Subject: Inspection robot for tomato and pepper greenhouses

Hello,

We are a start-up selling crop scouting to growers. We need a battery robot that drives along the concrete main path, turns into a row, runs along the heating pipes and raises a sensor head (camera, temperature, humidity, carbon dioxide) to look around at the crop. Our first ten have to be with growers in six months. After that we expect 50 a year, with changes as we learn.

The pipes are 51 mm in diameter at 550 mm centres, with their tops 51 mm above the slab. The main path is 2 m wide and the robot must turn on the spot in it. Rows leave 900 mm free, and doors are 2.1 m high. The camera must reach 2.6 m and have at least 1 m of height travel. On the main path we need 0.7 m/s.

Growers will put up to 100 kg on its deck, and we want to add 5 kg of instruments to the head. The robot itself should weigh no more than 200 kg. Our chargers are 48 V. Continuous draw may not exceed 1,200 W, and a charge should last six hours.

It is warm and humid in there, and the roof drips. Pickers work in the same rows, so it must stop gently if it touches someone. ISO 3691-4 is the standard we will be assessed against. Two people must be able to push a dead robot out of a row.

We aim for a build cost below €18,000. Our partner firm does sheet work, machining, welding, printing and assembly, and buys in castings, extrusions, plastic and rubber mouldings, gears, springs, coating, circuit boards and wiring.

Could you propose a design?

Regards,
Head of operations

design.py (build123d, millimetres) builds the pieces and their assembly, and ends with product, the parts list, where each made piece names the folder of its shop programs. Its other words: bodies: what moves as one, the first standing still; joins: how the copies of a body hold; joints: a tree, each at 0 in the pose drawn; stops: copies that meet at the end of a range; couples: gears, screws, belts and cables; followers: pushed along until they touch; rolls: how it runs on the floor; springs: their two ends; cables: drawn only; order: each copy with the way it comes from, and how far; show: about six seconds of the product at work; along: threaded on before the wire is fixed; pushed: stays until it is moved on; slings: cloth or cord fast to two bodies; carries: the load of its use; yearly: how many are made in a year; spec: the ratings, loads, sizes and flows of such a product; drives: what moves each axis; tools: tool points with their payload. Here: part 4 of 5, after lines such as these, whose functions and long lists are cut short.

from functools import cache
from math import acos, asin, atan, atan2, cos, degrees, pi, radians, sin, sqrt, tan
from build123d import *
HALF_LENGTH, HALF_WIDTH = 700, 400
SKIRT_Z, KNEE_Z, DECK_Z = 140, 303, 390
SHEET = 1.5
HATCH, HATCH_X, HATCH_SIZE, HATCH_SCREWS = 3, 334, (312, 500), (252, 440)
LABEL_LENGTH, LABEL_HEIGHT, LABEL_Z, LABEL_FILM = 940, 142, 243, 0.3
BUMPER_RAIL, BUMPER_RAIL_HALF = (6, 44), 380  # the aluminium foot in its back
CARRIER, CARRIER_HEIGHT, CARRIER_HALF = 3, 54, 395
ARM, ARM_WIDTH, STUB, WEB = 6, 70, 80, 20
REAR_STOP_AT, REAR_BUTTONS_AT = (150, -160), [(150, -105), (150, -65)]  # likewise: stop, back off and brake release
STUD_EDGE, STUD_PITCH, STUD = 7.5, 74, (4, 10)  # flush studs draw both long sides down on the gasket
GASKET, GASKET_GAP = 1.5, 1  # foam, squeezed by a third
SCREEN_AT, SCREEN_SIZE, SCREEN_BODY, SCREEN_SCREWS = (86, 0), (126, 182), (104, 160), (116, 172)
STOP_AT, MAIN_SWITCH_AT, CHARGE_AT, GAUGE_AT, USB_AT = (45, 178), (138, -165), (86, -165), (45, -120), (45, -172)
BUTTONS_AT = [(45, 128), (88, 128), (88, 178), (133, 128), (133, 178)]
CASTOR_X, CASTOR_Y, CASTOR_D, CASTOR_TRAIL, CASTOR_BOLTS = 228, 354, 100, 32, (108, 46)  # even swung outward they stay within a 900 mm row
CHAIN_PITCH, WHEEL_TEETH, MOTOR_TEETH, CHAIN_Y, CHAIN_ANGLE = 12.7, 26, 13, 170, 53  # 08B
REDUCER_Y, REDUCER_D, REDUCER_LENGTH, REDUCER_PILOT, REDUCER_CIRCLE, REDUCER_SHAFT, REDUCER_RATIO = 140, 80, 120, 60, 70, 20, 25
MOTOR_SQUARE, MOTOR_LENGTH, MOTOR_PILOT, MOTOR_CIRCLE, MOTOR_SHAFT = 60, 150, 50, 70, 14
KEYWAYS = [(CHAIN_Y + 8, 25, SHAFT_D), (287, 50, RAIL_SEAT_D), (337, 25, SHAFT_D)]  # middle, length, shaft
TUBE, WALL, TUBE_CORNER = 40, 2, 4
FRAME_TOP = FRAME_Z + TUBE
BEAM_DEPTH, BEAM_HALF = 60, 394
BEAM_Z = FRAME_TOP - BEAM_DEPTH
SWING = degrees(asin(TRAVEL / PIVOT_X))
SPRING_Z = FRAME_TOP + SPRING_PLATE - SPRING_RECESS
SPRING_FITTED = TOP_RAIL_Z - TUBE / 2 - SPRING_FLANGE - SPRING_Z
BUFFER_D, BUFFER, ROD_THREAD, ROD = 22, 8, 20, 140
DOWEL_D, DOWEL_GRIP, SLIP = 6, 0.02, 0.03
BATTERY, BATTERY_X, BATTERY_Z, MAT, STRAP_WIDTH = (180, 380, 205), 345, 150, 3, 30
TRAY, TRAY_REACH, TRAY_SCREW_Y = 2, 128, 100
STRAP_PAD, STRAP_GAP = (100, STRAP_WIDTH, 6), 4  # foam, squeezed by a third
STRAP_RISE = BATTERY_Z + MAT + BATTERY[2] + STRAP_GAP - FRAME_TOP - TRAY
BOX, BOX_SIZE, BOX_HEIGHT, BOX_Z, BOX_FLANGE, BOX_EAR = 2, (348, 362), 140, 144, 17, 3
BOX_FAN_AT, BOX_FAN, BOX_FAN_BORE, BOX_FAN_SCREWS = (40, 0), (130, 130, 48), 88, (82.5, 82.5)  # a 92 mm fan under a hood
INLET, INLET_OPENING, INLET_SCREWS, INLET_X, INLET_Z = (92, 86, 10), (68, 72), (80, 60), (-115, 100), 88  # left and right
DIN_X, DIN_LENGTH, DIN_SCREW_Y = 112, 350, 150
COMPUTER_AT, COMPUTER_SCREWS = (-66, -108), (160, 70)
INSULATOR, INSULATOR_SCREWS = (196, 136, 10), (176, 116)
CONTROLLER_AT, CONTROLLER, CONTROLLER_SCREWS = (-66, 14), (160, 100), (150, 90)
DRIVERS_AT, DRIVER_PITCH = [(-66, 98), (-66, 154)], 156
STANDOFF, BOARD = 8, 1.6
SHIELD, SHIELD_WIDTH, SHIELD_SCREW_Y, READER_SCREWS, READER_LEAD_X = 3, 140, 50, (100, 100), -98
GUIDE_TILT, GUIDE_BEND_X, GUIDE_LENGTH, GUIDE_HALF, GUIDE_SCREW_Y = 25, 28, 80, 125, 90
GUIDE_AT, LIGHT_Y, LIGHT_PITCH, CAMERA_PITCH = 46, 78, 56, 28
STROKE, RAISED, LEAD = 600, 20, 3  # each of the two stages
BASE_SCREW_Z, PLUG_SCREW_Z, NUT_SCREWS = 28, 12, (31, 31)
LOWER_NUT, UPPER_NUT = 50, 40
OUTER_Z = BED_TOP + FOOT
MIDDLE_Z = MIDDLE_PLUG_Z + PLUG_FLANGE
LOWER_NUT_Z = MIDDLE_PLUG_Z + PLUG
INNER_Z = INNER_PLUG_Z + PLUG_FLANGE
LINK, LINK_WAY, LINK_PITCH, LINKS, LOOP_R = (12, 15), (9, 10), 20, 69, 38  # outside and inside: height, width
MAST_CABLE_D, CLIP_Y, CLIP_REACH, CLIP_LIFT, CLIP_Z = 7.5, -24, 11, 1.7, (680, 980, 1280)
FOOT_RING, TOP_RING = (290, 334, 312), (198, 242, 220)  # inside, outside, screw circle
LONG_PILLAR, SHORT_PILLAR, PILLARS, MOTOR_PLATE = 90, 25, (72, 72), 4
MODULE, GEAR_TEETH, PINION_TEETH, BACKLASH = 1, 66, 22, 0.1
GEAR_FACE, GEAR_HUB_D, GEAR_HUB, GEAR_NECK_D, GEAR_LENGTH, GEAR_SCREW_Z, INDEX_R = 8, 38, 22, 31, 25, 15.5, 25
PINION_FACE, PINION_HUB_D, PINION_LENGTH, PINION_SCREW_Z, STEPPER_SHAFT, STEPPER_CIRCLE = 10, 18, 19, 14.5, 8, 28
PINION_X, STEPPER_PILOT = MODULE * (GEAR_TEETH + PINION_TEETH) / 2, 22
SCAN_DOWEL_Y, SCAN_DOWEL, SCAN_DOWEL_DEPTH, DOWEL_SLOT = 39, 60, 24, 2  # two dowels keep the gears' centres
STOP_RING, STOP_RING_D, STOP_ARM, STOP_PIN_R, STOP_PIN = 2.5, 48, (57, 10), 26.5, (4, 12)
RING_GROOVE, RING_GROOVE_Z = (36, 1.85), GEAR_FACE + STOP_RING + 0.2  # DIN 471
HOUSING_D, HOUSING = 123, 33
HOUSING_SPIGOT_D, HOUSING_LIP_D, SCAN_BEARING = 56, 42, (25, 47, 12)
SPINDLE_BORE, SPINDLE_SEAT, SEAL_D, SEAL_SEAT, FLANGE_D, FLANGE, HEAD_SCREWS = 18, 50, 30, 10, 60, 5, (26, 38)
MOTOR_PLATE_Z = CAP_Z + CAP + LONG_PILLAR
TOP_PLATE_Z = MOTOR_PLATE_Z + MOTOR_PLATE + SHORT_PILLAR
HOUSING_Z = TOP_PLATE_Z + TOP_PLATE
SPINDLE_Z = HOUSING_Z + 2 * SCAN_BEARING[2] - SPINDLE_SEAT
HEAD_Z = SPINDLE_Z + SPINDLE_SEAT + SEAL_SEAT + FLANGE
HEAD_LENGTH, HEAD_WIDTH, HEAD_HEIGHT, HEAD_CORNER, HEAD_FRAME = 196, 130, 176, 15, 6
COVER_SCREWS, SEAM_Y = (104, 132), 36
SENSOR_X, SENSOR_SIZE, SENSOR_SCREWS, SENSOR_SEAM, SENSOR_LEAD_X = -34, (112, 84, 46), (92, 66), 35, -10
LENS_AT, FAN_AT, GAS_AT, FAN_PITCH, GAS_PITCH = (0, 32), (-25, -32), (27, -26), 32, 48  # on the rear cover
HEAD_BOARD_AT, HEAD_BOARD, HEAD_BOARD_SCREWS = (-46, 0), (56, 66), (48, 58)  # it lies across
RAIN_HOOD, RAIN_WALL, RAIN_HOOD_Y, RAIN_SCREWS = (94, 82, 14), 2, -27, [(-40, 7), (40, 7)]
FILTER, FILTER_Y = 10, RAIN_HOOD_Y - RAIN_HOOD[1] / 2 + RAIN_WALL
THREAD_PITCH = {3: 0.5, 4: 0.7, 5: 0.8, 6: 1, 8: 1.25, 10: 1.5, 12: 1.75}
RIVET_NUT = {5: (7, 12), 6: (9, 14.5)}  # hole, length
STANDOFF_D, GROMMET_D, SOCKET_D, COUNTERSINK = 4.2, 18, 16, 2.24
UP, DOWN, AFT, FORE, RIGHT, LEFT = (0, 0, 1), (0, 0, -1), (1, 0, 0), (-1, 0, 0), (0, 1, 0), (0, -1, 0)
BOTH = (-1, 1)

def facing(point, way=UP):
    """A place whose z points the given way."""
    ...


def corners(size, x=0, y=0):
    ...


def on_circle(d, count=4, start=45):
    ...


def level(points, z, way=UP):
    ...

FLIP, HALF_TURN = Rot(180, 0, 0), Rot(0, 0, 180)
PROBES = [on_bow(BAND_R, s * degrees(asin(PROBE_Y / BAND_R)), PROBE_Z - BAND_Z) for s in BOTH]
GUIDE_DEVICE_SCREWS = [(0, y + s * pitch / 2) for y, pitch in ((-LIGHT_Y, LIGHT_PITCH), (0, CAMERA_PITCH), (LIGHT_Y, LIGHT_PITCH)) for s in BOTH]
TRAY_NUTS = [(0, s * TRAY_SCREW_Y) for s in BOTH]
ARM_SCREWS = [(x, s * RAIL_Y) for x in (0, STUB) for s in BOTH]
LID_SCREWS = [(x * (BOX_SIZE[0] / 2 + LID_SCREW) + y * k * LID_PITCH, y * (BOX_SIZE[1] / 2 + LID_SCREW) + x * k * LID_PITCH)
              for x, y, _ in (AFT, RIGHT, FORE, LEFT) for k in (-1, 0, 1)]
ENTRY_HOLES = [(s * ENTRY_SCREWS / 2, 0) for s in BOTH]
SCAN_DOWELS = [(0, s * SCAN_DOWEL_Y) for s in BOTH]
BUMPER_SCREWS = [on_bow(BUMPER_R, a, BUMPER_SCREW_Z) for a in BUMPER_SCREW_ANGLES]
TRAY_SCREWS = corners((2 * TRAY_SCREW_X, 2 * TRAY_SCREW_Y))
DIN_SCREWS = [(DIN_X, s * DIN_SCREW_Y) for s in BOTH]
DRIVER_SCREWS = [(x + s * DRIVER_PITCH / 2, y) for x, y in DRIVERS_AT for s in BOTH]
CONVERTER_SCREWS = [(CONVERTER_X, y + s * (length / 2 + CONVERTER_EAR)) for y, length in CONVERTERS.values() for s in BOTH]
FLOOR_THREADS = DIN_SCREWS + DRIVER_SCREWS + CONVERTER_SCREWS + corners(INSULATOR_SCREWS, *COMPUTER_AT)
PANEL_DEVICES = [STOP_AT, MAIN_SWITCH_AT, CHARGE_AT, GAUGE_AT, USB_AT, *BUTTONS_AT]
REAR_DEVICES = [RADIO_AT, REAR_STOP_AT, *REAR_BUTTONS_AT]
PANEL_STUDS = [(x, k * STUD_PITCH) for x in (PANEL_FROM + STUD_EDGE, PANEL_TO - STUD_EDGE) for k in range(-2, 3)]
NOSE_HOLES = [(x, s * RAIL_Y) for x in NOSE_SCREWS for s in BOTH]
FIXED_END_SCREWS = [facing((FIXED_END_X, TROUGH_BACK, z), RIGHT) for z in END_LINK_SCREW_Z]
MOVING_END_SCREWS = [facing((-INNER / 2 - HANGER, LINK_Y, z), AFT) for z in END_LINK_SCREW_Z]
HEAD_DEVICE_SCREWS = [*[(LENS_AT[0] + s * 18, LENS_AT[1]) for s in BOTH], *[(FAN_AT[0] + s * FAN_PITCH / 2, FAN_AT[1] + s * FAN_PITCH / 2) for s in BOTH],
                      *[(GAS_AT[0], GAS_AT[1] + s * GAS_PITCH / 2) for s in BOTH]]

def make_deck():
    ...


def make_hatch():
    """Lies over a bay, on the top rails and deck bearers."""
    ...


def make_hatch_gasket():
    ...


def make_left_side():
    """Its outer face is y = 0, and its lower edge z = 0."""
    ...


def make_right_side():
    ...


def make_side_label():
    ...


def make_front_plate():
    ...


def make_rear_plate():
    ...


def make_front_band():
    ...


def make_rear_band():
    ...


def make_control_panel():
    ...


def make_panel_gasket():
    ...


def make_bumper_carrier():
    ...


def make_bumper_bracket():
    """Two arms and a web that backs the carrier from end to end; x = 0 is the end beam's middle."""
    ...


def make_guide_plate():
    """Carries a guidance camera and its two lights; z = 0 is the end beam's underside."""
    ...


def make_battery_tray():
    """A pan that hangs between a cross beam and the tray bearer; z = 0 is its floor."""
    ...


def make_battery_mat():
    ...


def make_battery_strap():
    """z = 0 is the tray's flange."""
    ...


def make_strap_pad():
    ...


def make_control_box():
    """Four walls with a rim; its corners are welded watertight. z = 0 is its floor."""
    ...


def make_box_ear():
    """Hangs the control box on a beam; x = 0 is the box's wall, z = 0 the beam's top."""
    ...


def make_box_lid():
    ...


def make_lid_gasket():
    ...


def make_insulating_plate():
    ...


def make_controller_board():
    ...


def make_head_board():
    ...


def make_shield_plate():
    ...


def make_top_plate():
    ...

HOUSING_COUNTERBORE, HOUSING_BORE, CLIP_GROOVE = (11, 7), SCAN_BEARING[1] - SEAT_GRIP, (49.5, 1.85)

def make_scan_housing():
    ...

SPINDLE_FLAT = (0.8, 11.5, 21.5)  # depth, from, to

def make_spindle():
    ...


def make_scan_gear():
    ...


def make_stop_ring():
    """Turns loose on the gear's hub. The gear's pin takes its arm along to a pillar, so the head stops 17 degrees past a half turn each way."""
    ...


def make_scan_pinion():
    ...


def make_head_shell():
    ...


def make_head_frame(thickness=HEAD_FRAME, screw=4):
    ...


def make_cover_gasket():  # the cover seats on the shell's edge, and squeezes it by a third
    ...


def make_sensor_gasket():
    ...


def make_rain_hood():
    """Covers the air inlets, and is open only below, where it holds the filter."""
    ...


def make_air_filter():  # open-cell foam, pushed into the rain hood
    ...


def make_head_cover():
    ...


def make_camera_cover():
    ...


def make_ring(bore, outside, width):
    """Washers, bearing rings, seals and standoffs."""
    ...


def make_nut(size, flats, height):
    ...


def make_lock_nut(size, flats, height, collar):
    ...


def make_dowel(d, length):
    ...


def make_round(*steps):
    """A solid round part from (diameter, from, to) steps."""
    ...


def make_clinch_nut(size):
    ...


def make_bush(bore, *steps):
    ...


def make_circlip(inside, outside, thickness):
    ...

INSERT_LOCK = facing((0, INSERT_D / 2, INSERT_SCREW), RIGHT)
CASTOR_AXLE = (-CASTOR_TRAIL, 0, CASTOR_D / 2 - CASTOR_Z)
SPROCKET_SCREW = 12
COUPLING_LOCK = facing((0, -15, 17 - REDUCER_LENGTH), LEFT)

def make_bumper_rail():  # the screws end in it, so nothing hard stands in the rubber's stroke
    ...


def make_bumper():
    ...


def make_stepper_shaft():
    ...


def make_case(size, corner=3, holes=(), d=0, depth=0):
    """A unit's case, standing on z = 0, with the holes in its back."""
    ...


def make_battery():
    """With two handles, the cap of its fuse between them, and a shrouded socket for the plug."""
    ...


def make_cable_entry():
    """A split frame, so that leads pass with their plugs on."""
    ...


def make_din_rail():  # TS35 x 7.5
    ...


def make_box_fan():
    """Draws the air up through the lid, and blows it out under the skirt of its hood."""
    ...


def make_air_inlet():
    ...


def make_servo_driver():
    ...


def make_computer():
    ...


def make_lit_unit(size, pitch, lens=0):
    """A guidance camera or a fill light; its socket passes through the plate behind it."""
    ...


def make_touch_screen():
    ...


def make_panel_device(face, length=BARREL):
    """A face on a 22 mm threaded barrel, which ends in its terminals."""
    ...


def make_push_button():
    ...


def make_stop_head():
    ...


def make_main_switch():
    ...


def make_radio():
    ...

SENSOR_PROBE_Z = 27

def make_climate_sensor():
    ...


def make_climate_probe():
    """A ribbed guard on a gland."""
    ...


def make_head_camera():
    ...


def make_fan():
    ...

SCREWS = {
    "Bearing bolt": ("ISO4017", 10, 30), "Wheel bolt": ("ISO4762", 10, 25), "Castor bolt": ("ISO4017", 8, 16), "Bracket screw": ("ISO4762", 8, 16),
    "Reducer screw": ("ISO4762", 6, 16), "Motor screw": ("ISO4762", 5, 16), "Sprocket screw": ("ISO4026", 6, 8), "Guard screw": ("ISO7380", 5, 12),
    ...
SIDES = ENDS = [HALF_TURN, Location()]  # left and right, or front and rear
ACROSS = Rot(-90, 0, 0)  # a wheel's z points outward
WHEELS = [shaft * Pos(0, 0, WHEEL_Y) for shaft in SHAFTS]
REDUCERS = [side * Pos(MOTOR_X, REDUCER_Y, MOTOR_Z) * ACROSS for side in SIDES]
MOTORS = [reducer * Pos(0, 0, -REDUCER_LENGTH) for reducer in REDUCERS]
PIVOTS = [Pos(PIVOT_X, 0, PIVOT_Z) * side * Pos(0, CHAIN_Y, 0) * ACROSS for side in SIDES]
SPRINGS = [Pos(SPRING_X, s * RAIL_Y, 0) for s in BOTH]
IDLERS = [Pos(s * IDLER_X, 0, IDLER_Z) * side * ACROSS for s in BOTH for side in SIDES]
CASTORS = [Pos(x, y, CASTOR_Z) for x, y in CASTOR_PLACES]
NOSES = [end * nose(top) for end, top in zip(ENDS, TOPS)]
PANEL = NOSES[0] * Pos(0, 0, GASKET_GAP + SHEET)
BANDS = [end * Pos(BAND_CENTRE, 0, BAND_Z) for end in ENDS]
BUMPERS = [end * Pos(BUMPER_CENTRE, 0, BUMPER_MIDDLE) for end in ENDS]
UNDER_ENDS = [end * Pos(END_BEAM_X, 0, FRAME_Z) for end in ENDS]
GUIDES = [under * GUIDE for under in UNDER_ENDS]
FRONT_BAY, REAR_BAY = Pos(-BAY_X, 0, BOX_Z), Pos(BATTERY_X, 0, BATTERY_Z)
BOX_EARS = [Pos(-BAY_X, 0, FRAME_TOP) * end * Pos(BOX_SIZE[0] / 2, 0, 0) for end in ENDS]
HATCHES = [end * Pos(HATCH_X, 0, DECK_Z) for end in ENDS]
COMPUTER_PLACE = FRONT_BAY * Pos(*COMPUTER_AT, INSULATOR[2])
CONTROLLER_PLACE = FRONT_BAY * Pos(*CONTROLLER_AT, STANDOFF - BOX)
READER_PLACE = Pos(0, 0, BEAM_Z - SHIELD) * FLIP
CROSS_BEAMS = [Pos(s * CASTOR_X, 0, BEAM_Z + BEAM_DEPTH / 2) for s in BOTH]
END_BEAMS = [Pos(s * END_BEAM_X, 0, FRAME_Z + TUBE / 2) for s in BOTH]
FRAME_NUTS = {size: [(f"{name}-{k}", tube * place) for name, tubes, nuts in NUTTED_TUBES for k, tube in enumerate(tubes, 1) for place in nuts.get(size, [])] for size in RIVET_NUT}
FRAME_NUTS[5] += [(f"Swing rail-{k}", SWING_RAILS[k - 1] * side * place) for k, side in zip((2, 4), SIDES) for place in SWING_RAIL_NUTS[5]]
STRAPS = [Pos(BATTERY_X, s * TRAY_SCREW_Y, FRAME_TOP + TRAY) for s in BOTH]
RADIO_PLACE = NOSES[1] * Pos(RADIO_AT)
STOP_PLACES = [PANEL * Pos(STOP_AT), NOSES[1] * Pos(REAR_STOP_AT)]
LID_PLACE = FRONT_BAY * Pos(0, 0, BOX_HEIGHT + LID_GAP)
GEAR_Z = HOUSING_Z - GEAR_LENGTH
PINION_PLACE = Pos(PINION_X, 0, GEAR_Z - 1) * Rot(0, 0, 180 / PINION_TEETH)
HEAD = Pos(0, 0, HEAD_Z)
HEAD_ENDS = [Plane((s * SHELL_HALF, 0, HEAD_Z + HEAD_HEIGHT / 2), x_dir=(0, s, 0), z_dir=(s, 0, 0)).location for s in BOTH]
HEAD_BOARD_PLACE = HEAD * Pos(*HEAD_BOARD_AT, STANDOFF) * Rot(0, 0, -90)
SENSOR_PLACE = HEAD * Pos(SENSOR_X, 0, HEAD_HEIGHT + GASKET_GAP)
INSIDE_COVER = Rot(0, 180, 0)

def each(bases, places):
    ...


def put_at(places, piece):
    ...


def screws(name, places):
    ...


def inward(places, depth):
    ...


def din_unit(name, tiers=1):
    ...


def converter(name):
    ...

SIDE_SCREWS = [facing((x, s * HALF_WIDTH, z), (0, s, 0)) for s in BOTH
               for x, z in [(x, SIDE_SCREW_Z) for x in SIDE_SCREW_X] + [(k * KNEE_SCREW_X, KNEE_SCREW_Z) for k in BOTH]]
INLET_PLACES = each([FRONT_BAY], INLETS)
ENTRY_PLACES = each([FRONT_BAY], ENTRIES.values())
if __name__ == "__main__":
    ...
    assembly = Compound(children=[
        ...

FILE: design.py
        PINION_PLACE * Pos(0, 0, MOTOR_PLATE_Z - GEAR_Z + 1) * make_stepper_shaft(),  # Scan motor output-1
        *screws("Stepper screw", each([Pos(PINION_X, 0, 0)], level(on_circle(STEPPER_CIRCLE), MOTOR_PLATE_Z + MOTOR_PLATE))),  # Stepper screw
        PINION_PLACE * make_scan_pinion(),  # Scan pinion-1
        *screws("Pinion screw", [PINION_PLACE * facing((STEPPER_SHAFT / 2 - 1 + 5, 0, PINION_SCREW_Z), AFT)]),  # Pinion screw
        Pos(-INDEX_R, 0, GEAR_Z - 1.2) * make_round((8, -30, 0)),  # Home switch-1
        Pos(-INDEX_R, 0, MOTOR_PLATE_Z) * FLIP * make_nut(8, 13, 4),  # Switch nut-1
        Pos(0, 0, TOP_PLATE_Z) * make_top_plate(),  # Top plate-1
        Pos(0, 0, HOUSING_Z) * make_scan_housing(),  # Scan housing-1
        *screws("Housing screw", level(corners(PILLARS), HOUSING_Z + HOUSING - HOUSING_COUNTERBORE[1])),  # Housing screw
        *put_at([Pos(0, 0, HOUSING_Z + k * SCAN_BEARING[2]) for k in range(2)], make_ring(33.2, *SCAN_BEARING[1:])),  # Scan bearing outer ring
        *put_at([Pos(0, 0, HOUSING_Z + k * SCAN_BEARING[2]) for k in range(2)], make_ring(SCAN_BEARING[0], 32, SCAN_BEARING[2])),  # Scan bearing inner ring
        Pos(0, 0, HOUSING_Z + 2 * SCAN_BEARING[2]) * make_circlip(41, CLIP_GROOVE[0], 1.75),  # Circlip-1
        Pos(0, 0, HOUSING_Z + HOUSING - 6) * make_ring(SEAL_D, SCAN_BEARING[1], 6),  # Lip seal-1
        Pos(0, 0, SPINDLE_Z) * make_spindle(),  # Spindle-1
        Pos(0, 0, GEAR_Z) * make_scan_gear(),  # Scan gear-1
        Pos(STOP_PIN_R, 0, GEAR_Z) * make_dowel(*STOP_PIN),  # Stop pin-1
        Pos(0, 0, GEAR_Z + GEAR_FACE) * make_stop_ring(),  # Stop ring-1
        Pos(0, 0, GEAR_Z + RING_GROOVE_Z) * make_circlip(RING_GROOVE[0], 44.4, 1.75),  # Gear circlip-1
        *put_at(level(SCAN_DOWELS, HOUSING_Z + SCAN_DOWEL_DEPTH - SCAN_DOWEL), make_dowel(DOWEL_D, SCAN_DOWEL)),  # Scan dowel
        *screws("Gear screw", [facing((0, SCAN_BEARING[0] / 2 - SPINDLE_FLAT[0] + 6, GEAR_Z + GEAR_SCREW_Z), RIGHT)]),  # Gear screw

        HEAD * make_head_shell(),  # Head shell-1
        *screws("Head screw", level(corners(HEAD_SCREWS), HEAD_Z + SHEET)),  # Head screw
        *put_at([Pos(0, 0, z) for z in (HEAD_Z + SHEET, MOTOR_PLATE_Z + MOTOR_PLATE)], make_bush(15, (SPINDLE_BORE, -10, 0), (22, 0, 1.5))),  # Cable bush
        *put_at(each(HEAD_ENDS, [Pos(0, 0, -GASKET_GAP - HEAD_FRAME)]), make_head_frame()),  # Head frame
        *put_at(each(HEAD_ENDS, [Pos(0, 0, -GASKET_GAP)]), make_cover_gasket()),  # Cover gasket
        HEAD_ENDS[0] * make_head_cover(),  # Head cover-1
        HEAD_ENDS[1] * make_camera_cover(),  # Camera cover-1
        *screws("Cover screw", each(HEAD_ENDS, level(corners(COVER_SCREWS), SHEET))),  # Cover screw
        HEAD_ENDS[1] * Pos(LENS_AT) * INSIDE_COVER * make_head_camera(),  # Head camera-1
        HEAD_ENDS[1] * Pos(FAN_AT) * INSIDE_COVER * make_fan(),  # Fan-1
        HEAD_ENDS[1] * Pos(GAS_AT) * INSIDE_COVER * make_case((40, GAS_PITCH + 10, 22), 3, [(0, s * GAS_PITCH / 2) for s in BOTH], 3, 9),  # Gas sensor-1
        HEAD_ENDS[1] * Pos(0, 0, SHEET) * make_rain_hood(),  # Rain hood-1
        HEAD_ENDS[1] * Pos(0, FILTER_Y, SHEET + (RAIN_HOOD[2] - RAIN_WALL) / 2) * ACROSS * make_air_filter(),  # Air filter-1
        *screws("Device screw", each(HEAD_ENDS[1:], level(HEAD_DEVICE_SCREWS, SHEET))),  # Device screw
        *put_at(each(HEAD_ENDS[1:], level(RAIN_SCREWS, 0, DOWN)), make_round((2.9, -9.5, 0), (5.5, 0, 2.4))),  # Hood screw
        HEAD_BOARD_PLACE * make_head_board(),  # Head board-1
        SENSOR_PLACE * Pos(0, 0, -GASKET_GAP) * make_sensor_gasket(),  # Sensor gasket-1
        SENSOR_PLACE * make_climate_sensor(),  # Climate sensor-1
        SENSOR_PLACE * facing((SENSOR_SIZE[0] / 2, 0, SENSOR_PROBE_Z), AFT) * make_climate_probe(),  # Climate probe-1
        *put_at(each([SENSOR_PLACE], level(corners(SENSOR_SCREWS), -GASKET_GAP - SHEET, DOWN)), make_clinch_nut(4)),  # Sensor nut
        *screws("Sensor screw", each([SENSOR_PLACE], level(corners(SENSOR_SCREWS), 6))),  # Sensor screw

        Pos(0, 0, BEAM_Z - SHIELD) * make_shield_plate(),  # Shield plate-1
        *screws("Shield screw", level(corners((2 * CASTOR_X, 2 * SHIELD_SCREW_Y)), BEAM_Z - SHIELD, DOWN)),  # Shield screw
        Pos(READER_LEAD_X, 0, BEAM_Z - SHIELD) * make_bush(10, (21, -2, 0), (GROMMET_D, 0, SHIELD), (21, SHIELD, SHIELD + 2)),  # Grommet-1
        READER_PLACE * make_case((120, 120, 30), 8, corners(READER_SCREWS), 4, 10),  # RFID reader-1
        *screws("Reader screw", level(corners(READER_SCREWS), BEAM_Z)),  # Reader screw
        REAR_BAY * make_battery_tray(),  # Battery tray-1
        REAR_BAY * make_battery_mat(),  # Battery mat-1
        REAR_BAY * Pos(0, 0, MAT) * make_battery(),  # Battery-1
        *put_at(STRAPS, make_battery_strap()),  # Battery strap
        *put_at(each(STRAPS, [Pos(0, 0, STRAP_RISE - STRAP_PAD[2])]), make_strap_pad()),  # Strap pad
        FRONT_BAY * make_control_box(),  # Control box-1
        *put_at(BOX_EARS, make_box_ear()),  # Box ear
        *put_at(each([FRONT_BAY], level(FLOOR_THREADS, -BOX, DOWN) + level(LID_SCREWS, BOX_HEIGHT - BOX, DOWN)), make_clinch_nut(4)),  # Box nut
        *put_at(ENTRY_PLACES, make_cable_entry()),  # Cable entry
        *screws("Entry screw", each(ENTRY_PLACES, level(ENTRY_HOLES, -BOX, DOWN))),  # Entry screw
        *put_at(INLET_PLACES, make_air_inlet()),  # Air inlet
        LID_PLACE * Pos(*BOX_FAN_AT, BOX) * make_box_fan(),  # Box fan-1
        *screws("Vent screw", each(INLET_PLACES, level(corners(INLET_SCREWS), -BOX, DOWN)) + each([LID_PLACE], level(corners(BOX_FAN_SCREWS, *BOX_FAN_AT), 0, DOWN))),  # Vent screw
        FRONT_BAY * Pos(0, 0, BOX_HEIGHT) * make_lid_gasket(),  # Lid gasket-1
        LID_PLACE * make_box_lid(),  # Box lid-1
        *screws("Lid screw", each([LID_PLACE], level(LID_SCREWS, BOX))),  # Lid screw
        *screws("Tray screw", each(END_BEAMS[:1], level(TRAY_NUTS, TUBE / 2 + BOX_EAR)) + each(CROSS_BEAMS[:1], level(TRAY_NUTS, BEAM_DEPTH / 2 + BOX_EAR))
                + each([Pos(BATTERY_X, 0, 2 * TRAY)], level(TRAY_SCREWS, FRAME_TOP))),  # Tray screw
        FRONT_BAY * Pos(DIN_X, 0, 0) * make_din_rail(),  # DIN rail-1
        *screws("Rail screw", each([FRONT_BAY], level(DIN_SCREWS, 1))),  # Rail screw
        din_unit("Safety controller", tiers=2),  # Safety controller-1
        din_unit("Scan driver"),  # Scan driver-1
        din_unit("Lift driver"),  # Lift driver-1
        converter("Logic converter"),  # Logic converter-1
        converter("Power converter"),  # Power converter-1
        din_unit("Terminal block"),  # Terminal block-1
        din_unit("Contactor"),  # Contactor-1
        din_unit("Drive fuses"),  # Drive fuses-1
        din_unit("Charge relay"),  # Charge relay-1
        *put_at([FRONT_BAY * Pos(at) for at in DRIVERS_AT], make_servo_driver()),  # Servo driver
        *screws("Driver screw", each([FRONT_BAY], level(DRIVER_SCREWS + CONVERTER_SCREWS, 3))),  # Driver screw
        FRONT_BAY * Pos(COMPUTER_AT) * make_insulating_plate(),  # Insulating plate-1
        *put_at(each([COMPUTER_PLACE], level(corners(INSULATOR_SCREWS), 0)), make_ring(4.3, 9, 0.8)),  # Insulator washer
        *screws("Insulator screw", each([COMPUTER_PLACE], level(corners(INSULATOR_SCREWS), 0.8))),  # Insulator screw
        COMPUTER_PLACE * make_computer(),  # Computer-1
        *screws("Computer screw", each([COMPUTER_PLACE], level(corners(COMPUTER_SCREWS), 3))),  # Computer screw
        CONTROLLER_PLACE * make_controller_board(),  # Controller board-1
        *put_at(each([CONTROLLER_PLACE], level(corners(CONTROLLER_SCREWS), -STANDOFF)) + each([HEAD_BOARD_PLACE], level(corners(HEAD_BOARD_SCREWS), -STANDOFF)),
                make_ring(3, STANDOFF_D, STANDOFF)),  # Standoff
        *screws("Board screw", each([CONTROLLER_PLACE], level(corners(CONTROLLER_SCREWS), BOARD)) + each([HEAD_BOARD_PLACE], level(corners(HEAD_BOARD_SCREWS), BOARD))),  # Board screw

        *put_at(UNDER_ENDS, make_guide_plate()),  # Guide plate
        *screws("Guide screw", each(UNDER_ENDS, level([(0, s * GUIDE_SCREW_Y) for s in BOTH], -TRAY, DOWN))),  # Guide screw
        *put_at(each(GUIDES, [Pos(0, 0, -TRAY / 2) * FLIP]), make_lit_unit((36, 38, 26), CAMERA_PITCH, 18)),  # Guidance camera
        *put_at(each(GUIDES, [Pos(0, s * LIGHT_Y, -TRAY / 2) * FLIP for s in BOTH]), make_lit_unit((30, 84, 18), LIGHT_PITCH)),  # Fill light
        *screws("Camera screw", each(GUIDES, level(GUIDE_DEVICE_SCREWS, TRAY / 2))),  # Camera screw
        *put_at(BUMPERS, make_bumper_carrier()),  # Bumper carrier
        *put_at(each(UNDER_ENDS, [Pos(0, 0, -ARM)]), make_bumper_bracket()),  # Bumper bracket
        *screws("Arm screw", each(UNDER_ENDS, level(ARM_SCREWS, -ARM, DOWN))),  # Arm screw
        *put_at(BUMPERS, make_bumper()),  # Bumper
        *put_at(BUMPERS, make_bumper_rail()),  # Bumper rail
        *screws("Bumper screw", each(BUMPERS, inward(BUMPER_SCREWS, CARRIER))),  # Bumper screw

        Pos(0, 0, DECK_Z) * make_deck(),  # Deck-1
        *put_at(HATCHES, make_hatch_gasket()),  # Hatch gasket
        *put_at(each(HATCHES, [Pos(0, 0, GASKET_GAP)]), make_hatch()),  # Hatch
        *screws("Deck screw", each(HATCHES, level(corners(HATCH_SCREWS), GASKET_GAP + HATCH))),  # Deck screw
        *put_at(level(on_circle(FOOT_RING[2], start=0), DECK_Z - SHEET, DOWN), make_clinch_nut(5)),  # Ring nut
        Pos(0, -HALF_WIDTH, SKIRT_Z) * make_left_side(),  # Left side-1
        Pos(0, HALF_WIDTH, SKIRT_Z) * make_right_side(),  # Right side-1
        *put_at(each(SIDES, [Pos(0, HALF_WIDTH, LABEL_Z) * ACROSS]), make_side_label()),  # Side label
        *put_at(inward(SIDE_SCREWS, 2 * SHEET), make_clinch_nut(6)),  # Side nut
        *screws("Side screw", SIDE_SCREWS),  # Side screw
        NOSES[0] * make_front_plate(),  # Front plate-1
        NOSES[1] * make_rear_plate(),  # Rear plate-1
        BANDS[0] * make_front_band(),  # Front band-1
        BANDS[1] * make_rear_band(),  # Rear band-1
        *screws("Nose screw", each([PANEL, NOSES[1]], level(NOSE_HOLES, 0))),  # Nose screw
        *put_at(each(BANDS, PROBES), make_round((24, 0, 2.5), (18, -26, 0))),  # Ultrasonic probe
        *put_at(inward(each(BANDS, PROBES), SHEET + 0.04), make_nut(18, 24, 4)),  # Probe nut
        NOSES[0] * make_panel_gasket(),  # Panel gasket-1
        PANEL * Pos(0, 0, -SHEET) * make_control_panel(),  # Control panel-1
        *put_at(each([PANEL], level(PANEL_STUDS, 0, DOWN)), make_round((STUD[0], 0, STUD[1]))),  # Panel stud
        *put_at(each(NOSES[:1], level(PANEL_STUDS, -SHEET, DOWN)), make_lock_nut(4, 7, 3.2, 1.8)),  # Stud nut
        PANEL * Pos(SCREEN_AT) * make_touch_screen(),  # Touch screen-1
        *screws("Screen screw", each([PANEL], level(corners(SCREEN_SCREWS, *SCREEN_AT), -SHEET, DOWN))),  # Screen screw
        *put_at(STOP_PLACES, make_panel_device(make_round((31, 0, 9)))),  # Emergency stop
        *put_at(each(STOP_PLACES, [Pos(0, 0, 9)]), make_stop_head()),  # Emergency stop button
        PANEL * Pos(MAIN_SWITCH_AT) * make_main_switch(),  # Main switch-1
        PANEL * Pos(*MAIN_SWITCH_AT, 25) * make_round((14, 0, 42)),  # Main switch lever-1
        PANEL * Pos(*MAIN_SWITCH_AT, 67) * make_round((15, 0, 10)),  # Main switch knob-1
        PANEL * Pos(CHARGE_AT) * make_panel_device(make_round((34, 0, 4), (28, 4, 16), (10, 16, 22))),  # Charging socket-1
        PANEL * Pos(GAUGE_AT) * make_panel_device(make_case((44, 30, 4))),  # Battery gauge-1

        PANEL * Pos(USB_AT) * make_panel_device(make_case((30, 28, 4))),  # USB socket-1
        *put_at([PANEL * Pos(at) for at in BUTTONS_AT] + [NOSES[1] * Pos(at) for at in REAR_BUTTONS_AT], make_push_button()),  # Push button
        RADIO_PLACE * make_radio(),  # Wireless module-1
        *put_at(each([PANEL], level(PANEL_DEVICES, -SHEET, DOWN)) + each(NOSES[1:], level(REAR_DEVICES, -SHEET, DOWN)), make_nut(22, 26, 4)),  # Panel nut
    ])


# ---------------------------------------------------------------- pieces

BLUE, ORANGE, BLACK, GREY = "#0f4fa3 paint", "#e8581a paint", "black paint", "dark grey paint"
STEEL, SHEET_STEEL, SHEET_ALLOY, BAR_ALLOY = "mild steel S235", "steel DC01", "aluminium 5052-H32", "aluminium 6061-T6"


def made(material, finish, *names):
    return {name: {"folder": name.lower().replace(" ", "_"), "material": material, "finish": finish} for name in names}


def unit(name, finish, grams, material="ABS", threads=()):
    return {"bought": name, "finish": finish, "material": material, "grams": grams, **({"threads": list(threads)} if threads else {})}


def thread(place, size, start, end, male=False, pitch=None):
    """A thread along a place's z."""
    ends = [list((place * Pos(0, 0, z)).position) for z in (start, end)]
    return {"male": male, "d": size, "pitch": pitch or THREAD_PITCH[size], "from": ends[0], "to": ends[1]}


def tapped(places, size, depth):
    return [thread(place, size, 0, -depth) for place in places]


HERE = Location()
RIVET_NUT_NAMES = {5: "Rivet nut", 6: "Large rivet nut"}
INTO_PLASTIC = ("Reader screw", "Computer screw", "Camera screw", "Screen screw", "Device screw", "Entry screw", "Vent screw", "Link screw")  # these go in dry: thread lock cracks plastics
BARREL_THREAD = [thread(HERE, 22, 0, -14, True, 1)]
PILLOW_BLOCK, CASTOR = "pillow block bearing UCP205, sealed, with set screws and a dowel hole", "swivel castor 100 mm, 150 kg"
REDUCER = "planetary reducer size 80, 25:1, 110 N m, 2000 N on its shaft"
SERVO = "servo motor 48 V 400 W 1.27 N m 3000 rpm with encoder and 1.5 N m holding brake"
LIFT_MOTOR = "DC motor 48 V 120 W with worm gear, 3 N m 300 rpm, Hall encoder, EMI suppressed"
LEAD_SCREWS = "telescopic lead screw set Tr14x3 and Tr26x3 for a three-tube lifting column, with nuts and bearing"
MAST_CONNECTOR = "circular connector M16, 19 poles, keyed, IP67: panel socket and cable plug"
SCAN_MOTOR = "stepper motor NEMA 17 48 V 1.5 A with planetary gearbox, 2.5 N m at its output"
STOP_BUTTON, MAIN_SWITCH = "emergency stop button 22 mm, 2 NC, 24 V 3 A", "main switch 60 V 63 A with lever"
BUMPER = "safety edge 24 V, 60 x 40 hollow profile on an aluminium rail, 28 mm stroke, 2 NC contacts"
ENERGY_CHAIN = f"energy chain {LINK_WAY[0]} x {LINK_WAY[1]} inside, R{LOOP_R}, {LINKS} links of {LINK_PITCH}, with end brackets and strain relief"
CLIMATE = "temperature and humidity sensor 12 V RS-485, 0.5 C"

PIECES = {
    **made(STEEL, GREY, "Cross beam", "End beam", "Mid rail", "End rail", "Post", "Top rail", "Front bearer", "Rear bearer", "Deck bearer",
           "Drive pad", "Idler pad", "Castor pad", "Bed plate", "Tray bearer", "Bumper stub", "Brace pad", "Pivot lug",
           "Swing rail", "Swing end", "Swing tie", "Swing gusset", "Guard bridge", "Pivot tube", "Spring plate", "Motor pad"),
    **made(SHEET_STEEL, GREY, "Gutter"),
    **made(SHEET_STEEL, BLUE, "Deck", "Left side", "Right side", "Front plate", "Rear plate", "Front band", "Rear band", "Control panel"),
    **made("PET", "white plastic", "Side label"),
    **made(SHEET_ALLOY, BLUE, "Hatch"),
    **made(SHEET_ALLOY, BLACK, "Bumper carrier", "Bumper bracket", "Foot ring", "Top ring"),
    **made(SHEET_ALLOY, GREY, "Control box", "Box ear", "Box lid"),
    **made(SHEET_ALLOY, BLACK, "Chain guard", "Guard cheek", "Chain hood", "Hood cheek", "Hood gusset", "Guard ear"),
    **made("PA12", "black plastic", "Rain hood"),
    **made(SHEET_ALLOY, "aluminium", "Shield plate", "Stepper plate", "Battery tray", "Guide plate", "Foot plate", "Chain trough", "Chain hanger"),
    **made(SHEET_ALLOY, ORANGE, "Top plate", "Head shell", "Head frame", "Head cover", "Camera cover"),
    **made(SHEET_STEEL, "zinc steel", "Castor shim", "Battery strap", "Stop ring"),
    **made(STEEL, "zinc steel", "Motor bracket", "Mast brace"),
    **made("steel C45", "zinc steel", "Drive shaft", "Idler shaft", "Scan gear", "Scan pinion"),
    **made("stainless steel 303", "stainless steel", "Spindle", "Pivot pin"),
    **made("stainless steel 304", "stainless steel", "Stop block"),  # it leaves the limit magnet's field alone
    **made("spring steel", BLACK, "Wheel spring", "Short wheel spring"),
    **made(BAR_ALLOY, "#26262a paint", "Wheel hub", "Scan housing"),
    **made(BAR_ALLOY, "aluminium", "Base plug", "Middle plug", "Inner plug", "Mast cap", "Spring post"),
    **made("aluminium 6063-T6", "aluminium", "Outer tube", "Middle tube", "Inner tube"),
    **made("PA6", "#e6e6dc plastic", "Rail wheel", "Idler wheel"),
    **made("acetal (POM)", "white plastic", "Slide pad"),
    **made("rubber NR", "black rubber", "Tyre", "Rail tyre"),
    **made("rubber EPDM", "black rubber", "Battery mat", "Buffer"),
    **made("foam", "black rubber", "Strap pad", "Panel gasket", "Hatch gasket", "Lid gasket", "Cover gasket", "Sensor gasket", "Air filter"),
    **made("PVC", "grey plastic", "Insulating plate"),
    **made("FR4", "green plastic", "Controller board", "Head board"),

    **{name: {"bought": f"{standard} M{size}x{length}", "finish": "zinc steel", "fitted": "dry" if name in INTO_PLASTIC else "with thread lock"}
       for name, (standard, size, length) in SCREWS.items()},
    **{name: {"bought": f"ISO4035 M{size}x1", "fitted": "with thread lock"} for name, size in (("Bearing nut", 12), ("Switch nut", 8))},
    **{name: {"bought": standard} for name, standard in {
        "Bearing washer": "ISO7089 M10", "Bracket washer": "ISO7089 M8", "Brace washer": "ISO7089 M6", "Insulator washer": "ISO7089 M4",
        "Box nut": "CLINCH M4", "Side nut": "CLINCH M6", "Ring nut": "CLINCH M5", "Sensor nut": "CLINCH M4",
        "Standoff": f"STANDOFF M3x{STANDOFF}", "Tie nut": "ISO7040 M6", "Limit magnet": "MAGNET 10x3",
        "Stud nut": "ISO10511 M4", "Stop washer": "ISO7089 M10", "Stop nut": "ISO7040 M10", "Block dowel": f"ISO2338 {DOWEL_D}x20", "Scan dowel": f"ISO2338 {DOWEL_D}x{SCAN_DOWEL}",
        "Hood screw": "TAPPING 2.9x9.5", "Stop pin": f"ISO2338 {STOP_PIN[0]}x{STOP_PIN[1]}",
        "Screw bearing outer ring": "BEARING 6201", "Screw bearing inner ring": "BEARING 6201",
        "Scan bearing outer ring": "BEARING 6005", "Scan bearing inner ring": "BEARING 6005"}.items()},
    **{name: unit(f"parallel key DIN 6885 A 8x7x{length}", "steel", round(0.42 * length), "steel C45")
       for name, (_, length, _) in zip(("Sprocket key", "Rail wheel key", "Road wheel key"), KEYWAYS)},
    **{name: unit(f"hexagon spacer M6 x {length}, male and female", "zinc steel", round(0.66 * length), STEEL,
                  [thread(HERE, 6, 0, -stud, True), thread(HERE, 6, length, length - 14)])
       for name, length, stud in (("Long pillar", LONG_PILLAR, 8), ("Short pillar", SHORT_PILLAR, 12))},
    **{name: unit(f"rivet nut M{size}, flush head", "zinc steel", size - 3, STEEL, [thread(HERE, size, 0, RIVET_NUT[size][1])]) for size, name in RIVET_NUT_NAMES.items()},
    "Tube cap": unit("ribbed insert for 60 x 40 x 2 tube", "black plastic", 14, "HDPE"),
    "Stop rod": {"bought": f"ROD M10x{ROD}", "finish": "zinc steel", "fitted": "with thread lock"},
    "Panel stud": {"bought": f"STUD M{STUD[0]}x{STUD[1]}", "finish": BLUE},  # its flush head is coated with the panel
    "Pivot bush": unit("flanged plain bush 16 x 18 x 17, dry running", "dark grey plastic", 2, "PA6-GF30"),
    "Mast socket": unit(MAST_CONNECTOR, "chrome", 20, "brass C360", [thread(HERE, SOCKET_D, 0, -14, True, 1.5)]),
    "Mast plug": unit(MAST_CONNECTOR, "chrome", 35, "brass C360"),
    "Socket nut": unit(f"lock nut M{SOCKET_D} x 1.5", "chrome", 5, "brass C360", [thread(HERE, SOCKET_D, 0, 4, pitch=1.5)]),
    "Cable entry": unit("split cable entry frame, 12 ways, with grommets and gasket, IP65", "black plastic", 90, "PA6", tapped(level(ENTRY_HOLES, 0, DOWN), 4, 11)),
    "Air inlet": unit("inlet filter 92 x 86 with louvres, mat and gasket, IP54", "grey plastic", 45, "ABS", tapped(level(corners(INLET_SCREWS), 0, DOWN), 4, 8.5)),
    "Box fan": unit("roof filter fan 12 V 4 W, 70 m3/h, with thermostat, hood and gasket, IP54", "grey plastic", 300, "ABS", tapped(level(corners(BOX_FAN_SCREWS), 0, DOWN), 4, 11)),
    "Fixed chain end": unit(ENERGY_CHAIN, "black plastic", 10, "PA6-GF30", tapped(FIXED_END_SCREWS, 3, 8)),
    "Moving chain end": unit(ENERGY_CHAIN, "black plastic", 8, "PA6-GF30", tapped(MOVING_END_SCREWS, 3, 5.7)),
    "Cable clip": unit(f"P-clip for {MAST_CABLE_D} mm cable", "black plastic", 1, "PA6"),
    "Circlip": {**unit("internal circlip DIN 472 47 x 1.75", "blackened steel", 7, "spring steel"), "flexible": True},
    "Gear circlip": {**unit("external circlip DIN 471 38 x 1.75", "blackened steel", 6, "spring steel"), "flexible": True},
    "Grommet": unit("grommet for an 18 mm hole", "black rubber", 2, "rubber EPDM"),
    "Cable bush": unit("ribbed cable bush for an 18 mm hole", "black plastic", 1, "PA6"),
    "End washer": unit("washer DIN 440 M10", "zinc steel", 19, STEEL),
    "Panel nut": unit("panel nut M22 x 1", "black plastic", 1, "PA6", [thread(HERE, 22, 0, 4, pitch=1)]),
    "Probe nut": unit("sensor nut M18 x 1", "black plastic", 1, "PA6", [thread(HERE, 18, 0, 4, pitch=1)]),
    "Lip seal": unit("shaft seal 30 x 47 x 6 NBR", "black rubber", 14, "rubber NBR"),

    "Pillow block": unit(PILLOW_BLOCK, "#2f5a48 paint", 680, "cast iron"),
    "Bearing insert": unit(PILLOW_BLOCK, "steel", 120, "bearing steel 100Cr6", tapped([INSERT_LOCK], 6, 5)),
    "Castor plate": unit(CASTOR, "zinc steel", 280, STEEL),
    "Castor fork": unit(CASTOR, "zinc steel", 380, STEEL),
    "Castor wheel": unit(CASTOR, "#93a3a8 plastic", 150, "PP"),
    "Castor tyre": unit(CASTOR, "#7d7d7d plastic", 70, "TPU"),
    "Reducer housing": unit(REDUCER, "aluminium", 1700, BAR_ALLOY, tapped(level(on_circle(REDUCER_CIRCLE), 0), 6, 14) + tapped(level(on_circle(MOTOR_CIRCLE), -REDUCER_LENGTH, DOWN), 5, 12)),
    "Reducer output": unit(REDUCER, "steel", 800, "alloy steel 42CrMo4"),
    "Reducer input": unit(REDUCER, "steel", 100, "alloy steel 42CrMo4", tapped([COUPLING_LOCK], 6, 8)),
    "Servo stator": unit(SERVO, BLACK, 1300, BAR_ALLOY),
    "Servo rotor": unit(SERVO, "steel", 500, "steel C45"),
    "Wheel sprocket": unit(f"sprocket 08B-1 {WHEEL_TEETH} teeth, hardened, bore 25 with keyway", "blackened steel", 660, "steel C45", tapped([facing((0, 25, SPROCKET_SCREW), RIGHT)], 6, 12.5)),
    "Motor sprocket": unit(f"sprocket 08B-1 {MOTOR_TEETH} teeth, hardened, bore 20 with keyway", "blackened steel", 190, "steel C45", tapped([facing((0, 18.5, -SPROCKET_SCREW), RIGHT)], 6, 8.5)),
    "Chain": unit("roller chain 08B-1, 12.7 mm pitch, 52 links with connecting link", "blackened steel", 455, "steel C45"),
    "Bumper": unit(BUMPER, "#303030 rubber", 900, "rubber EPDM"),
    "Bumper rail": unit(BUMPER, "aluminium", 250, "aluminium 6063-T6", tapped([p * FLIP for p in BUMPER_SCREWS], 5, BUMPER_RAIL[0])),

    "Lift gearmotor": unit(LIFT_MOTOR, GREY, 1300, "aluminium A380"),
    "Lift gearmotor output": unit(LIFT_MOTOR, "steel", 150, "steel C45"),
    "Lead screw": unit(LEAD_SCREWS, "steel", 750, "steel C45", [thread(HERE, 12, -9, -17, True, 1)]),
    "Lower lead nut": unit(LEAD_SCREWS, "bronze", 450, "phosphor bronze", tapped(level(corners(NUT_SCREWS), 0, DOWN), 4, 13)),
    "Hollow lead screw": unit(LEAD_SCREWS, "steel", 1300, "steel C45"),
    "Nut bearing outer ring": unit(LEAD_SCREWS, "steel", 15, "bearing steel 100Cr6"),
    "Nut bearing inner ring": unit(LEAD_SCREWS, "steel", 7, "bearing steel 100Cr6"),
    "Nut circlip": unit(LEAD_SCREWS, "blackened steel", 4, "spring steel"),
    "Upper lead nut": unit(LEAD_SCREWS, "bronze", 280, "phosphor bronze", tapped(level(corners(NUT_SCREWS), 0), 4, 12)),
    "Limit switch": unit("safety reed limit switch 24 V, two contacts", "black plastic", 12),
    "Bellows": unit("round bellows cover, coated fabric on wire rings, 2500 mm open", "#141416 plastic", 1500, "fabric"),
    "Scan motor": unit(SCAN_MOTOR, BLACK, 520, STEEL, tapped(level(on_circle(STEPPER_CIRCLE), 0), 3, 8)),
    "Scan motor output": unit(SCAN_MOTOR, "steel", 50, "steel C45"),
    "Home switch": unit("inductive home switch M8, 12 V", "chrome", 15, "brass C360", [thread(HERE, 8, 0, -30, True, 1)]),

    "Head camera": unit("network camera 12 V 3 W with sealed lens", "black plastic", 160, threads=tapped(level([(s * 18, 0) for s in BOTH], 0, DOWN), 3, 9)),
    "Fan": unit("fan 40 x 40 x 10, 12 V 1 W", "black plastic", 15, threads=tapped(level(corners((FAN_PITCH, FAN_PITCH)), 0, DOWN), 3, 10)),
    "Gas sensor": unit("carbon dioxide sensor 12 V RS-485", "grey plastic", 40, threads=tapped(level([(0, s * GAS_PITCH / 2) for s in BOTH], 0, DOWN), 3, 9)),
    "Climate sensor": unit(CLIMATE, "#d9d6d2 plastic", 170, "ASA"),
    "Climate probe": unit(CLIMATE, "black plastic", 25, "ASA"),
    "RFID reader": unit("RFID reader 125 kHz 12 V RS-485", "grey plastic", 300, threads=tapped(level(corners(READER_SCREWS), 0, DOWN), 4, 10)),
    "Guidance camera": unit("guidance camera USB 5 V", "black plastic", 60, threads=tapped(level([(0, s * CAMERA_PITCH / 2) for s in BOTH], 0, DOWN), 3, 8)),
    "Fill light": unit("LED fill light 12 V 3 W", "white plastic", 60, BAR_ALLOY, tapped(level([(0, s * LIGHT_PITCH / 2) for s in BOTH], 0, DOWN), 3, 8)),
    "Ultrasonic probe": unit("safety ultrasonic sensor M18, fan 120 x 35 degrees, 2 m, 24 V, two OSSD outputs and RS-485", "#22262c plastic", 25, "PBT-GF30", [thread(HERE, 18, 0, -26, True, 1)]),

    "Battery": unit("lithium iron phosphate battery 48 V 40 Ah, IP65, with 40 A fuse, shrouded plug, protection board and thermistor", "#2a2d33 plastic", 22000),
    "DIN rail": unit(f"mounting rail TS35 x 7.5, {DIN_LENGTH} long", "zinc steel", 120, STEEL),
    "Safety controller": unit("modular safety controller 24 V, two channels, 96 terminals: 40 safe inputs, two-axis speed and direction monitor, ten 2 A outputs with delay", "yellow plastic", 750, "PA6 V0"),
    "Scan driver": unit("stepper driver 48 V 3 A RS-485", "dark grey plastic", 130, "PA6 V0"),
    "Lift driver": unit("DC motor driver 48 V 6 A RS-485 with encoder input and an enable input for each direction", "dark grey plastic", 160, "PA6 V0"),
    "Logic converter": unit("DC converter 48 V to 12 V 100 W, chassis mount", "aluminium", 270, BAR_ALLOY),
    "Power converter": unit("DC converter 48 V to 24 V 60 W, chassis mount", "aluminium", 200, BAR_ALLOY),
    "Terminal block": unit("distribution terminal block, two poles, 80 A, with branch fuses 4 A, 2 A and 1 A", "grey plastic", 150, "PA6 V0"),
    "Contactor": unit("DC contactor 60 V 63 A with precharge and mirror contact, coil 24 V with suppressor", "white plastic", 380, "PA6 V0"),
    "Drive fuses": unit("fuse block 80 V with minus bar, fuses 20 A, 20 A, 6 A and 3 A", "white plastic", 160, "PA6 V0"),
    "Charge relay": unit("charge relay 60 V 20 A with 15 A fuse, pilot input and mirror contact", "white plastic", 130, "PA6 V0"),
    "Servo driver": unit("servo driver 48 V 15 A, 45 A peak, RS-485, with brake output and safe torque off", BLACK, 450, BAR_ALLOY),
    "Computer": unit("fanless industrial computer 12 V 25 W", GREY, 1100, BAR_ALLOY),
    "Wireless module": unit("Wi-Fi and 4G router 12 V in an antenna dome, Ethernet and RS-485, IP67", "white plastic", 110, "ASA", BARREL_THREAD),
    "Touch screen": unit("touch screen 7 inch 12 V 5 W", "#e9e7e0 plastic", 520, threads=tapped(level(corners(SCREEN_SCREWS), 0, DOWN), 3, 5.2)),
    "Emergency stop": unit(STOP_BUTTON, "chrome", 50, "PA6", BARREL_THREAD),
    "Emergency stop button": unit(STOP_BUTTON, "#d8302c plastic", 15, "PA6"),
    "Main switch": unit(MAIN_SWITCH, "black plastic", 150, "PA6", BARREL_THREAD),
    "Main switch lever": unit(MAIN_SWITCH, "#a82038 plastic", 8, "PA6"),
    "Main switch knob": unit(MAIN_SWITCH, "black plastic", 2, "PA6"),
    "Charging socket": unit("charging socket 60 V 15 A with pilot contact and cap", "black plastic", 40, "PA6", BARREL_THREAD),
    "Battery gauge": unit("battery gauge and status lamp 48 V", "#d5d9e6 plastic", 25, threads=BARREL_THREAD),
    "USB socket": unit("panel USB socket with cap", "#d5d9e6 plastic", 20, threads=BARREL_THREAD),
    "Push button": unit("push button 22 mm 24 V", "#3a4058 plastic", 25, "PA6", BARREL_THREAD),
}


def of(name, first, last=None):
    """The names of a run of copies."""
    return [f"{name}-{k}" for k in range(first, (last or first) + 1)]


def one(*names, k=1):
    return [f"{name}-{k}" for name in names]


def share(k, count, *names):
    """The copies that belong to the k-th side or end, which has count of each."""
    return [copy for name in names for copy in of(name, count * (k - 1) + 1, count * k)]


def nuts_in(tube):
    """The rivet nuts in a tube, by the way that their face looks."""
    faces = {}
    for size, name in RIVET_NUT_NAMES.items():
        for k, (holder, place) in enumerate(FRAME_NUTS[size], 1):
            if holder == tube:
                faces.setdefault(tuple(round(v, 6) + 0 for v in Plane(place).z_dir), []).append(f"{name}-{k}")
    return faces


# ---------------------------------------------------------------- motion

SIDE_NAMES, END_NAMES = ("left", "right"), ("front", "rear")
SPRING_NAMES = one("Short wheel spring", "Wheel spring")
CASTOR_NAMES = [f"{end} {side} castor" for end in END_NAMES for side in SIDE_NAMES]
BODIES, JOINTS, COUPLES, DRIVES, STOPS, WHEEL_SPRINGS = {"frame": ["Cross beam-1"]}, [], [], [], [], []


def joint(name, kind, on, moves, copies, at, axis, **more):
    BODIES[moves] = copies
    JOINTS.append({"name": name, "type": kind, "on": on, "moves": moves, "at": list(at), "axis": list(axis), **more})


for k, side in enumerate(SIDE_NAMES, 1):
    arm = f"{side} swing arm"
    joint(f"{side} suspension", "hinge", "frame", arm,
          one("Swing end", "Swing tie", "Guard bridge", "Pivot tube", "Motor pad", "Motor bracket", "Reducer housing", "Servo stator", "Chain", "Chain guard", "Chain hood", "Hood cheek", "Hood gusset", k=k)
          + share(k, 2, "Guard cheek", "Swing rail", "Swing gusset", "Spring plate", "Drive pad", "Pivot bush", "Block dowel", "Pillow block", "Bracket washer", "Bracket screw")
          + share(k, 4, "Bearing washer", "Bearing bolt", "Reducer screw", "Motor screw", "Guard ear", "Guard screw") + sum(nuts_in(f"Swing rail-{2 * k}").values(), []),
          PIVOTS[k - 1].position, RIGHT, range=[-SWING, SWING])
    # Wound up by 25 mm, the stop nut holds the wheel off the ground, and a dead robot is pushed on its castors or idlers.
    STOPS += [{"joint": f"{side} suspension", "at": at, "between": one("Spring plate", "Buffer", k=n)} for at, n in ((SWING, 2 * k - 1), (-SWING, 2 * k))]
    WHEEL_SPRINGS.append({"copy": SPRING_NAMES[k - 1], "from": [arm, list((SPRINGS[k - 1] * Pos(0, 0, SPRING_Z)).position)],
                          "to": ["frame", list((SPRINGS[k - 1] * Pos(0, 0, SPRING_Z + SPRING_FITTED)).position)]})
    joint(f"{side} drive", "hinge", arm, f"{side} wheel",
          one("Drive shaft", "Sprocket key", "Rail wheel key", "Road wheel key", "Rail wheel", "Rail tyre", "Wheel hub", "Tyre", "End washer", "Wheel bolt", "Wheel sprocket", "Sprocket screw", k=k)
          + of("Bearing insert", 2 * k - 1, 2 * k) + of("Insert screw", 2 * k - 1, 2 * k), WHEELS[k - 1].position, RIGHT)
    joint(f"{side} reducer", "hinge", arm, f"{side} reducer output", one("Reducer output", "Motor sprocket", k=k) + of("Sprocket screw", k + 2), REDUCERS[k - 1].position, RIGHT)
    joint(f"{side} motor", "hinge", arm, f"{side} rotor", one("Servo rotor", "Reducer input", "Coupling screw", k=k), MOTORS[k - 1].position, RIGHT)
    COUPLES += [{"follows": f"{side} reducer", "drive": f"{side} drive", "between": one("Motor sprocket", "Wheel sprocket", k=k), "belt": f"Chain-{k}"},
                {"follows": f"{side} motor", "drive": f"{side} reducer", "ratio": REDUCER_RATIO, "between": one("Reducer input", "Reducer output", k=k), "unit": True}]
    DRIVES.append({"joint": f"{side} drive", "by": one("Servo stator", "Servo rotor", k=k), "rated": 54, "peak": 80, "speed": 360, "brake": True})  # the driver limits the peak
for k, end in enumerate(END_NAMES, 1):
    joint(f"{end} idler", "hinge", "frame", f"{end} idler axle", of("Idler shaft", k) + of("Idler wheel", 2 * k - 1, 2 * k) + of("Bearing insert", 2 * k + 3, 2 * k + 4)
          + of("Insert screw", 2 * k + 3, 2 * k + 4) + of("End washer", 2 * k + 1, 2 * k + 2) + of("Wheel bolt", 2 * k + 1, 2 * k + 2), IDLERS[2 * k - 1].position, RIGHT)
for k, castor in enumerate(CASTOR_NAMES, 1):
    joint(f"{castor} swivel", "hinge", "frame", f"{castor} fork", of("Castor fork", k), CASTORS[k - 1].position, UP)
    joint(f"{castor} roll", "hinge", f"{castor} fork", f"{castor} wheel", one("Castor wheel", "Castor tyre", k=k), (CASTORS[k - 1] * Pos(CASTOR_AXLE)).position, RIGHT)

STAGE_RANGE = [-RAISED, STROKE - RAISED]
joint("lift", "slide", "frame", "middle stage", one("Middle tube", "Middle plug", "Lower lead nut", "Nut bearing outer ring", "Nut circlip", "Limit magnet")
      + of("Slide pad", 9, 24) + of("Stop block", 3, 4) + of("Stop screw", 5, 8) + of("Plug screw", 1, 4) + of("Nut screw", 1, 4),
      (0, 0, MIDDLE_Z), UP, range=STAGE_RANGE)
joint("lift screw", "hinge", "frame", "lead screw", one("Lead screw", "Screw bearing inner ring", "Bearing nut", "Lift gearmotor output"), (0, 0, OUTER_Z), UP)
joint("upper lift screw", "hinge", "middle stage", "hollow screw", one("Hollow lead screw", "Nut bearing inner ring"), (0, 0, LOWER_NUT_Z + LOWER_NUT), UP)
joint("upper lift", "slide", "middle stage", "inner stage",
      one("Inner tube", "Inner plug", "Upper lead nut", "Mast cap", "Stepper plate", "Scan motor", "Home switch", "Switch nut", "Top plate", "Scan housing", "Circlip", "Lip seal")
      + one("Mast socket", "Mast plug", "Cable bush", k=2) + of("Scan dowel", 1, 2) + of("Plug screw", 5, 12) + of("Nut screw", 5, 8)
      + one("Chain hanger", "Moving chain end") + of("Slide pad", 25, 32) + of("Trough screw", 10, 13) + of("Link screw", 3, 4)
      + of("Long pillar", 1, 4) + of("Short pillar", 1, 4) + of("Stepper screw", 1, 4)
      + of("Housing screw", 1, 4) + of("Scan bearing outer ring", 1, 2) + of("Top ring", 1, 2) + of("Ring screw", 5, 8), (0, 0, INNER_Z), UP, range=STAGE_RANGE)
joint("scan", "hinge", "inner stage", "head",
      one("Spindle", "Scan gear", "Gear screw", "Cable bush", "Head shell", "Head cover", "Camera cover", "Head camera", "Fan", "Gas sensor", "Head board", "Climate sensor", "Climate probe",
          "Stop pin", "Gear circlip", "Sensor gasket", "Rain hood", "Air filter")
      + of("Cover gasket", 1, 2) + of("Scan bearing inner ring", 1, 2) + of("Head screw", 1, 4) + of("Head frame", 1, 2) + of("Cover screw", 1, 8)
      + of("Device screw", 1, 6) + of("Hood screw", 1, 2) + of("Sensor nut", 1, 4)
      + of("Sensor screw", 1, 4) + of("Standoff", 5, 8) + of("Board screw", 5, 8), (0, 0, HOUSING_Z + SCAN_BEARING[2]), UP, range=[-180, 180])
STOP_PLAY = 180 - degrees(asin((STOP_ARM[1] + STOP_PIN[0]) / 2 / STOP_PIN_R))
joint("scan stop", "hinge", "head", "stop ring", ["Stop ring-1"], (0, 0, GEAR_Z + GEAR_FACE), UP, range=[-STOP_PLAY, STOP_PLAY])
joint("scan pinion", "hinge", "inner stage", "pinion", one("Scan pinion", "Scan motor output", "Pinion screw"), PINION_PLACE.position, UP)
COUPLES += [  # the motor turns the lead screw, whose hexagon turns the hollow one; the chain of couples starts at the slide
    {"follows": "lift screw", "drive": "lift", "ratio": -360 / LEAD, "between": one("Lead screw", "Lower lead nut"), "unit": True},
    {"follows": "upper lift screw", "drive": "lift screw", "ratio": 1, "between": one("Hollow lead screw", "Lead screw"), "unit": True},
    {"follows": "upper lift", "drive": "upper lift screw", "ratio": -LEAD / 360, "between": one("Upper lead nut", "Hollow lead screw"), "unit": True},
    {"follows": "scan pinion", "drive": "scan", "ratio": -GEAR_TEETH / PINION_TEETH, "between": one("Scan pinion", "Scan gear")}]
DRIVES += [  # both lift stages move together: the head rises twice as far and as fast, with half the force
    {"joint": "lift", "by": one("Lift gearmotor", "Lift gearmotor output"), "rated": 1300, "peak": 2200, "speed": 15},
    {"joint": "scan", "by": one("Scan motor", "Scan motor output"), "rated": 4, "peak": 6, "speed": 60}]

STOPS += [{"joint": "lift", "at": STAGE_RANGE[0], "between": one("Middle plug", "Base plug")},
          {"joint": "lift", "at": STAGE_RANGE[1], "between": ["Middle plug-1", "Stop block-1"]},
          {"joint": "upper lift", "at": STAGE_RANGE[0], "between": one("Upper lead nut", "Lower lead nut")},
          {"joint": "upper lift", "at": STAGE_RANGE[1], "between": ["Inner plug-1", "Stop block-3"]},
          *[{"joint": "scan stop", "at": s * STOP_PLAY, "between": one("Stop ring", "Stop pin")} for s in BOTH]]

# The frame and the swing arms are MIG welded; the noses, bumpers, chain cases, control box and head by TIG.
WELDS = ([(f"Mid rail-{k}", member) for k in (1, 2) for member in of("Cross beam", 1, 2) + ["Bed plate-1"]]
         + [(f"End rail-{k}", f"{beam}-{(k + 1) // 2}") for k in range(1, 5) for beam in ("Cross beam", "End beam")]
         + [pair for k in range(1, 5) for pair in (
             one("Drive pad", "Swing rail", k=k), one("Swing gusset", "Swing rail", k=k), (f"Swing gusset-{k}", f"Swing end-{(k + 1) // 2}"),
             *[(f"Swing rail-{k}", f"{member}-{(k + 1) // 2}") for member in ("Swing end", "Swing tie", "Guard bridge")], (f"Spring plate-{k}", f"Swing rail-{k + k % 2}"),
             *[(pad, f"End rail-{k}") for pad in share(k, 2, "Idler pad")], (f"Castor pad-{k}", f"Cross beam-{(k + 1) // 2}"), (f"Pivot lug-{k}", "Cross beam-2"),
             (f"Bumper stub-{k}", f"End beam-{(k + 1) // 2}"), (f"Post-{k}", f"Cross beam-{(k + 1) // 2}"), (f"Post-{k + 4}", f"End rail-{k}"))]
         + [(f"Post-{k}", f"Top rail-{2 - k % 2}") for k in range(1, 9)]
         + [one(member, "Top rail", k=k) for member in ("Front bearer", "Rear bearer", "Brace pad") for k in (1, 2)]
         + [(member, f"Top rail-{k}") for member in of("Deck bearer", 1, 4) for k in (1, 2)]
         + [(f"Gutter-{n}", f"{member}-{k}") for n, bearer in ((1, "Front bearer"), (2, "Rear bearer")) for member in ("Top rail", bearer) for k in (1, 2)]
         + [pair for k in (1, 2) for pair in (
             ("Tray bearer-1", f"End rail-{k + 2}"), one("Pivot tube", "Swing end", k=k), (f"Motor pad-{k}", f"Swing rail-{2 * k - 1}"),
             one("Bumper bracket", "Bumper carrier", k=k), (f"Box ear-{k}", "Control box-1"), (f"Head frame-{k}", "Head shell-1"))]
         + [(f"Guard cheek-{k}", f"Chain guard-{(k + 1) // 2}") for k in range(1, 5)]
         + [one(side, "Chain hood", k=k) for side in ("Hood cheek", "Hood gusset") for k in (1, 2)]
         + [pair for k in (1, 2) for pair in zip(share(k, 4, "Guard ear"), [f"Chain guard-{k}", f"Guard cheek-{2 * k}", *2 * of("Hood cheek", k)])]
         + [one("Front band", "Front plate"), one("Rear band", "Rear plate")])
SIDE_NUT_SHEETS = 2 * (["Deck-1"] * 4 + one("Front plate", "Rear plate"))
BOX_NUTS = of("Box nut", 1, len(FLOOR_THREADS + LID_SCREWS))
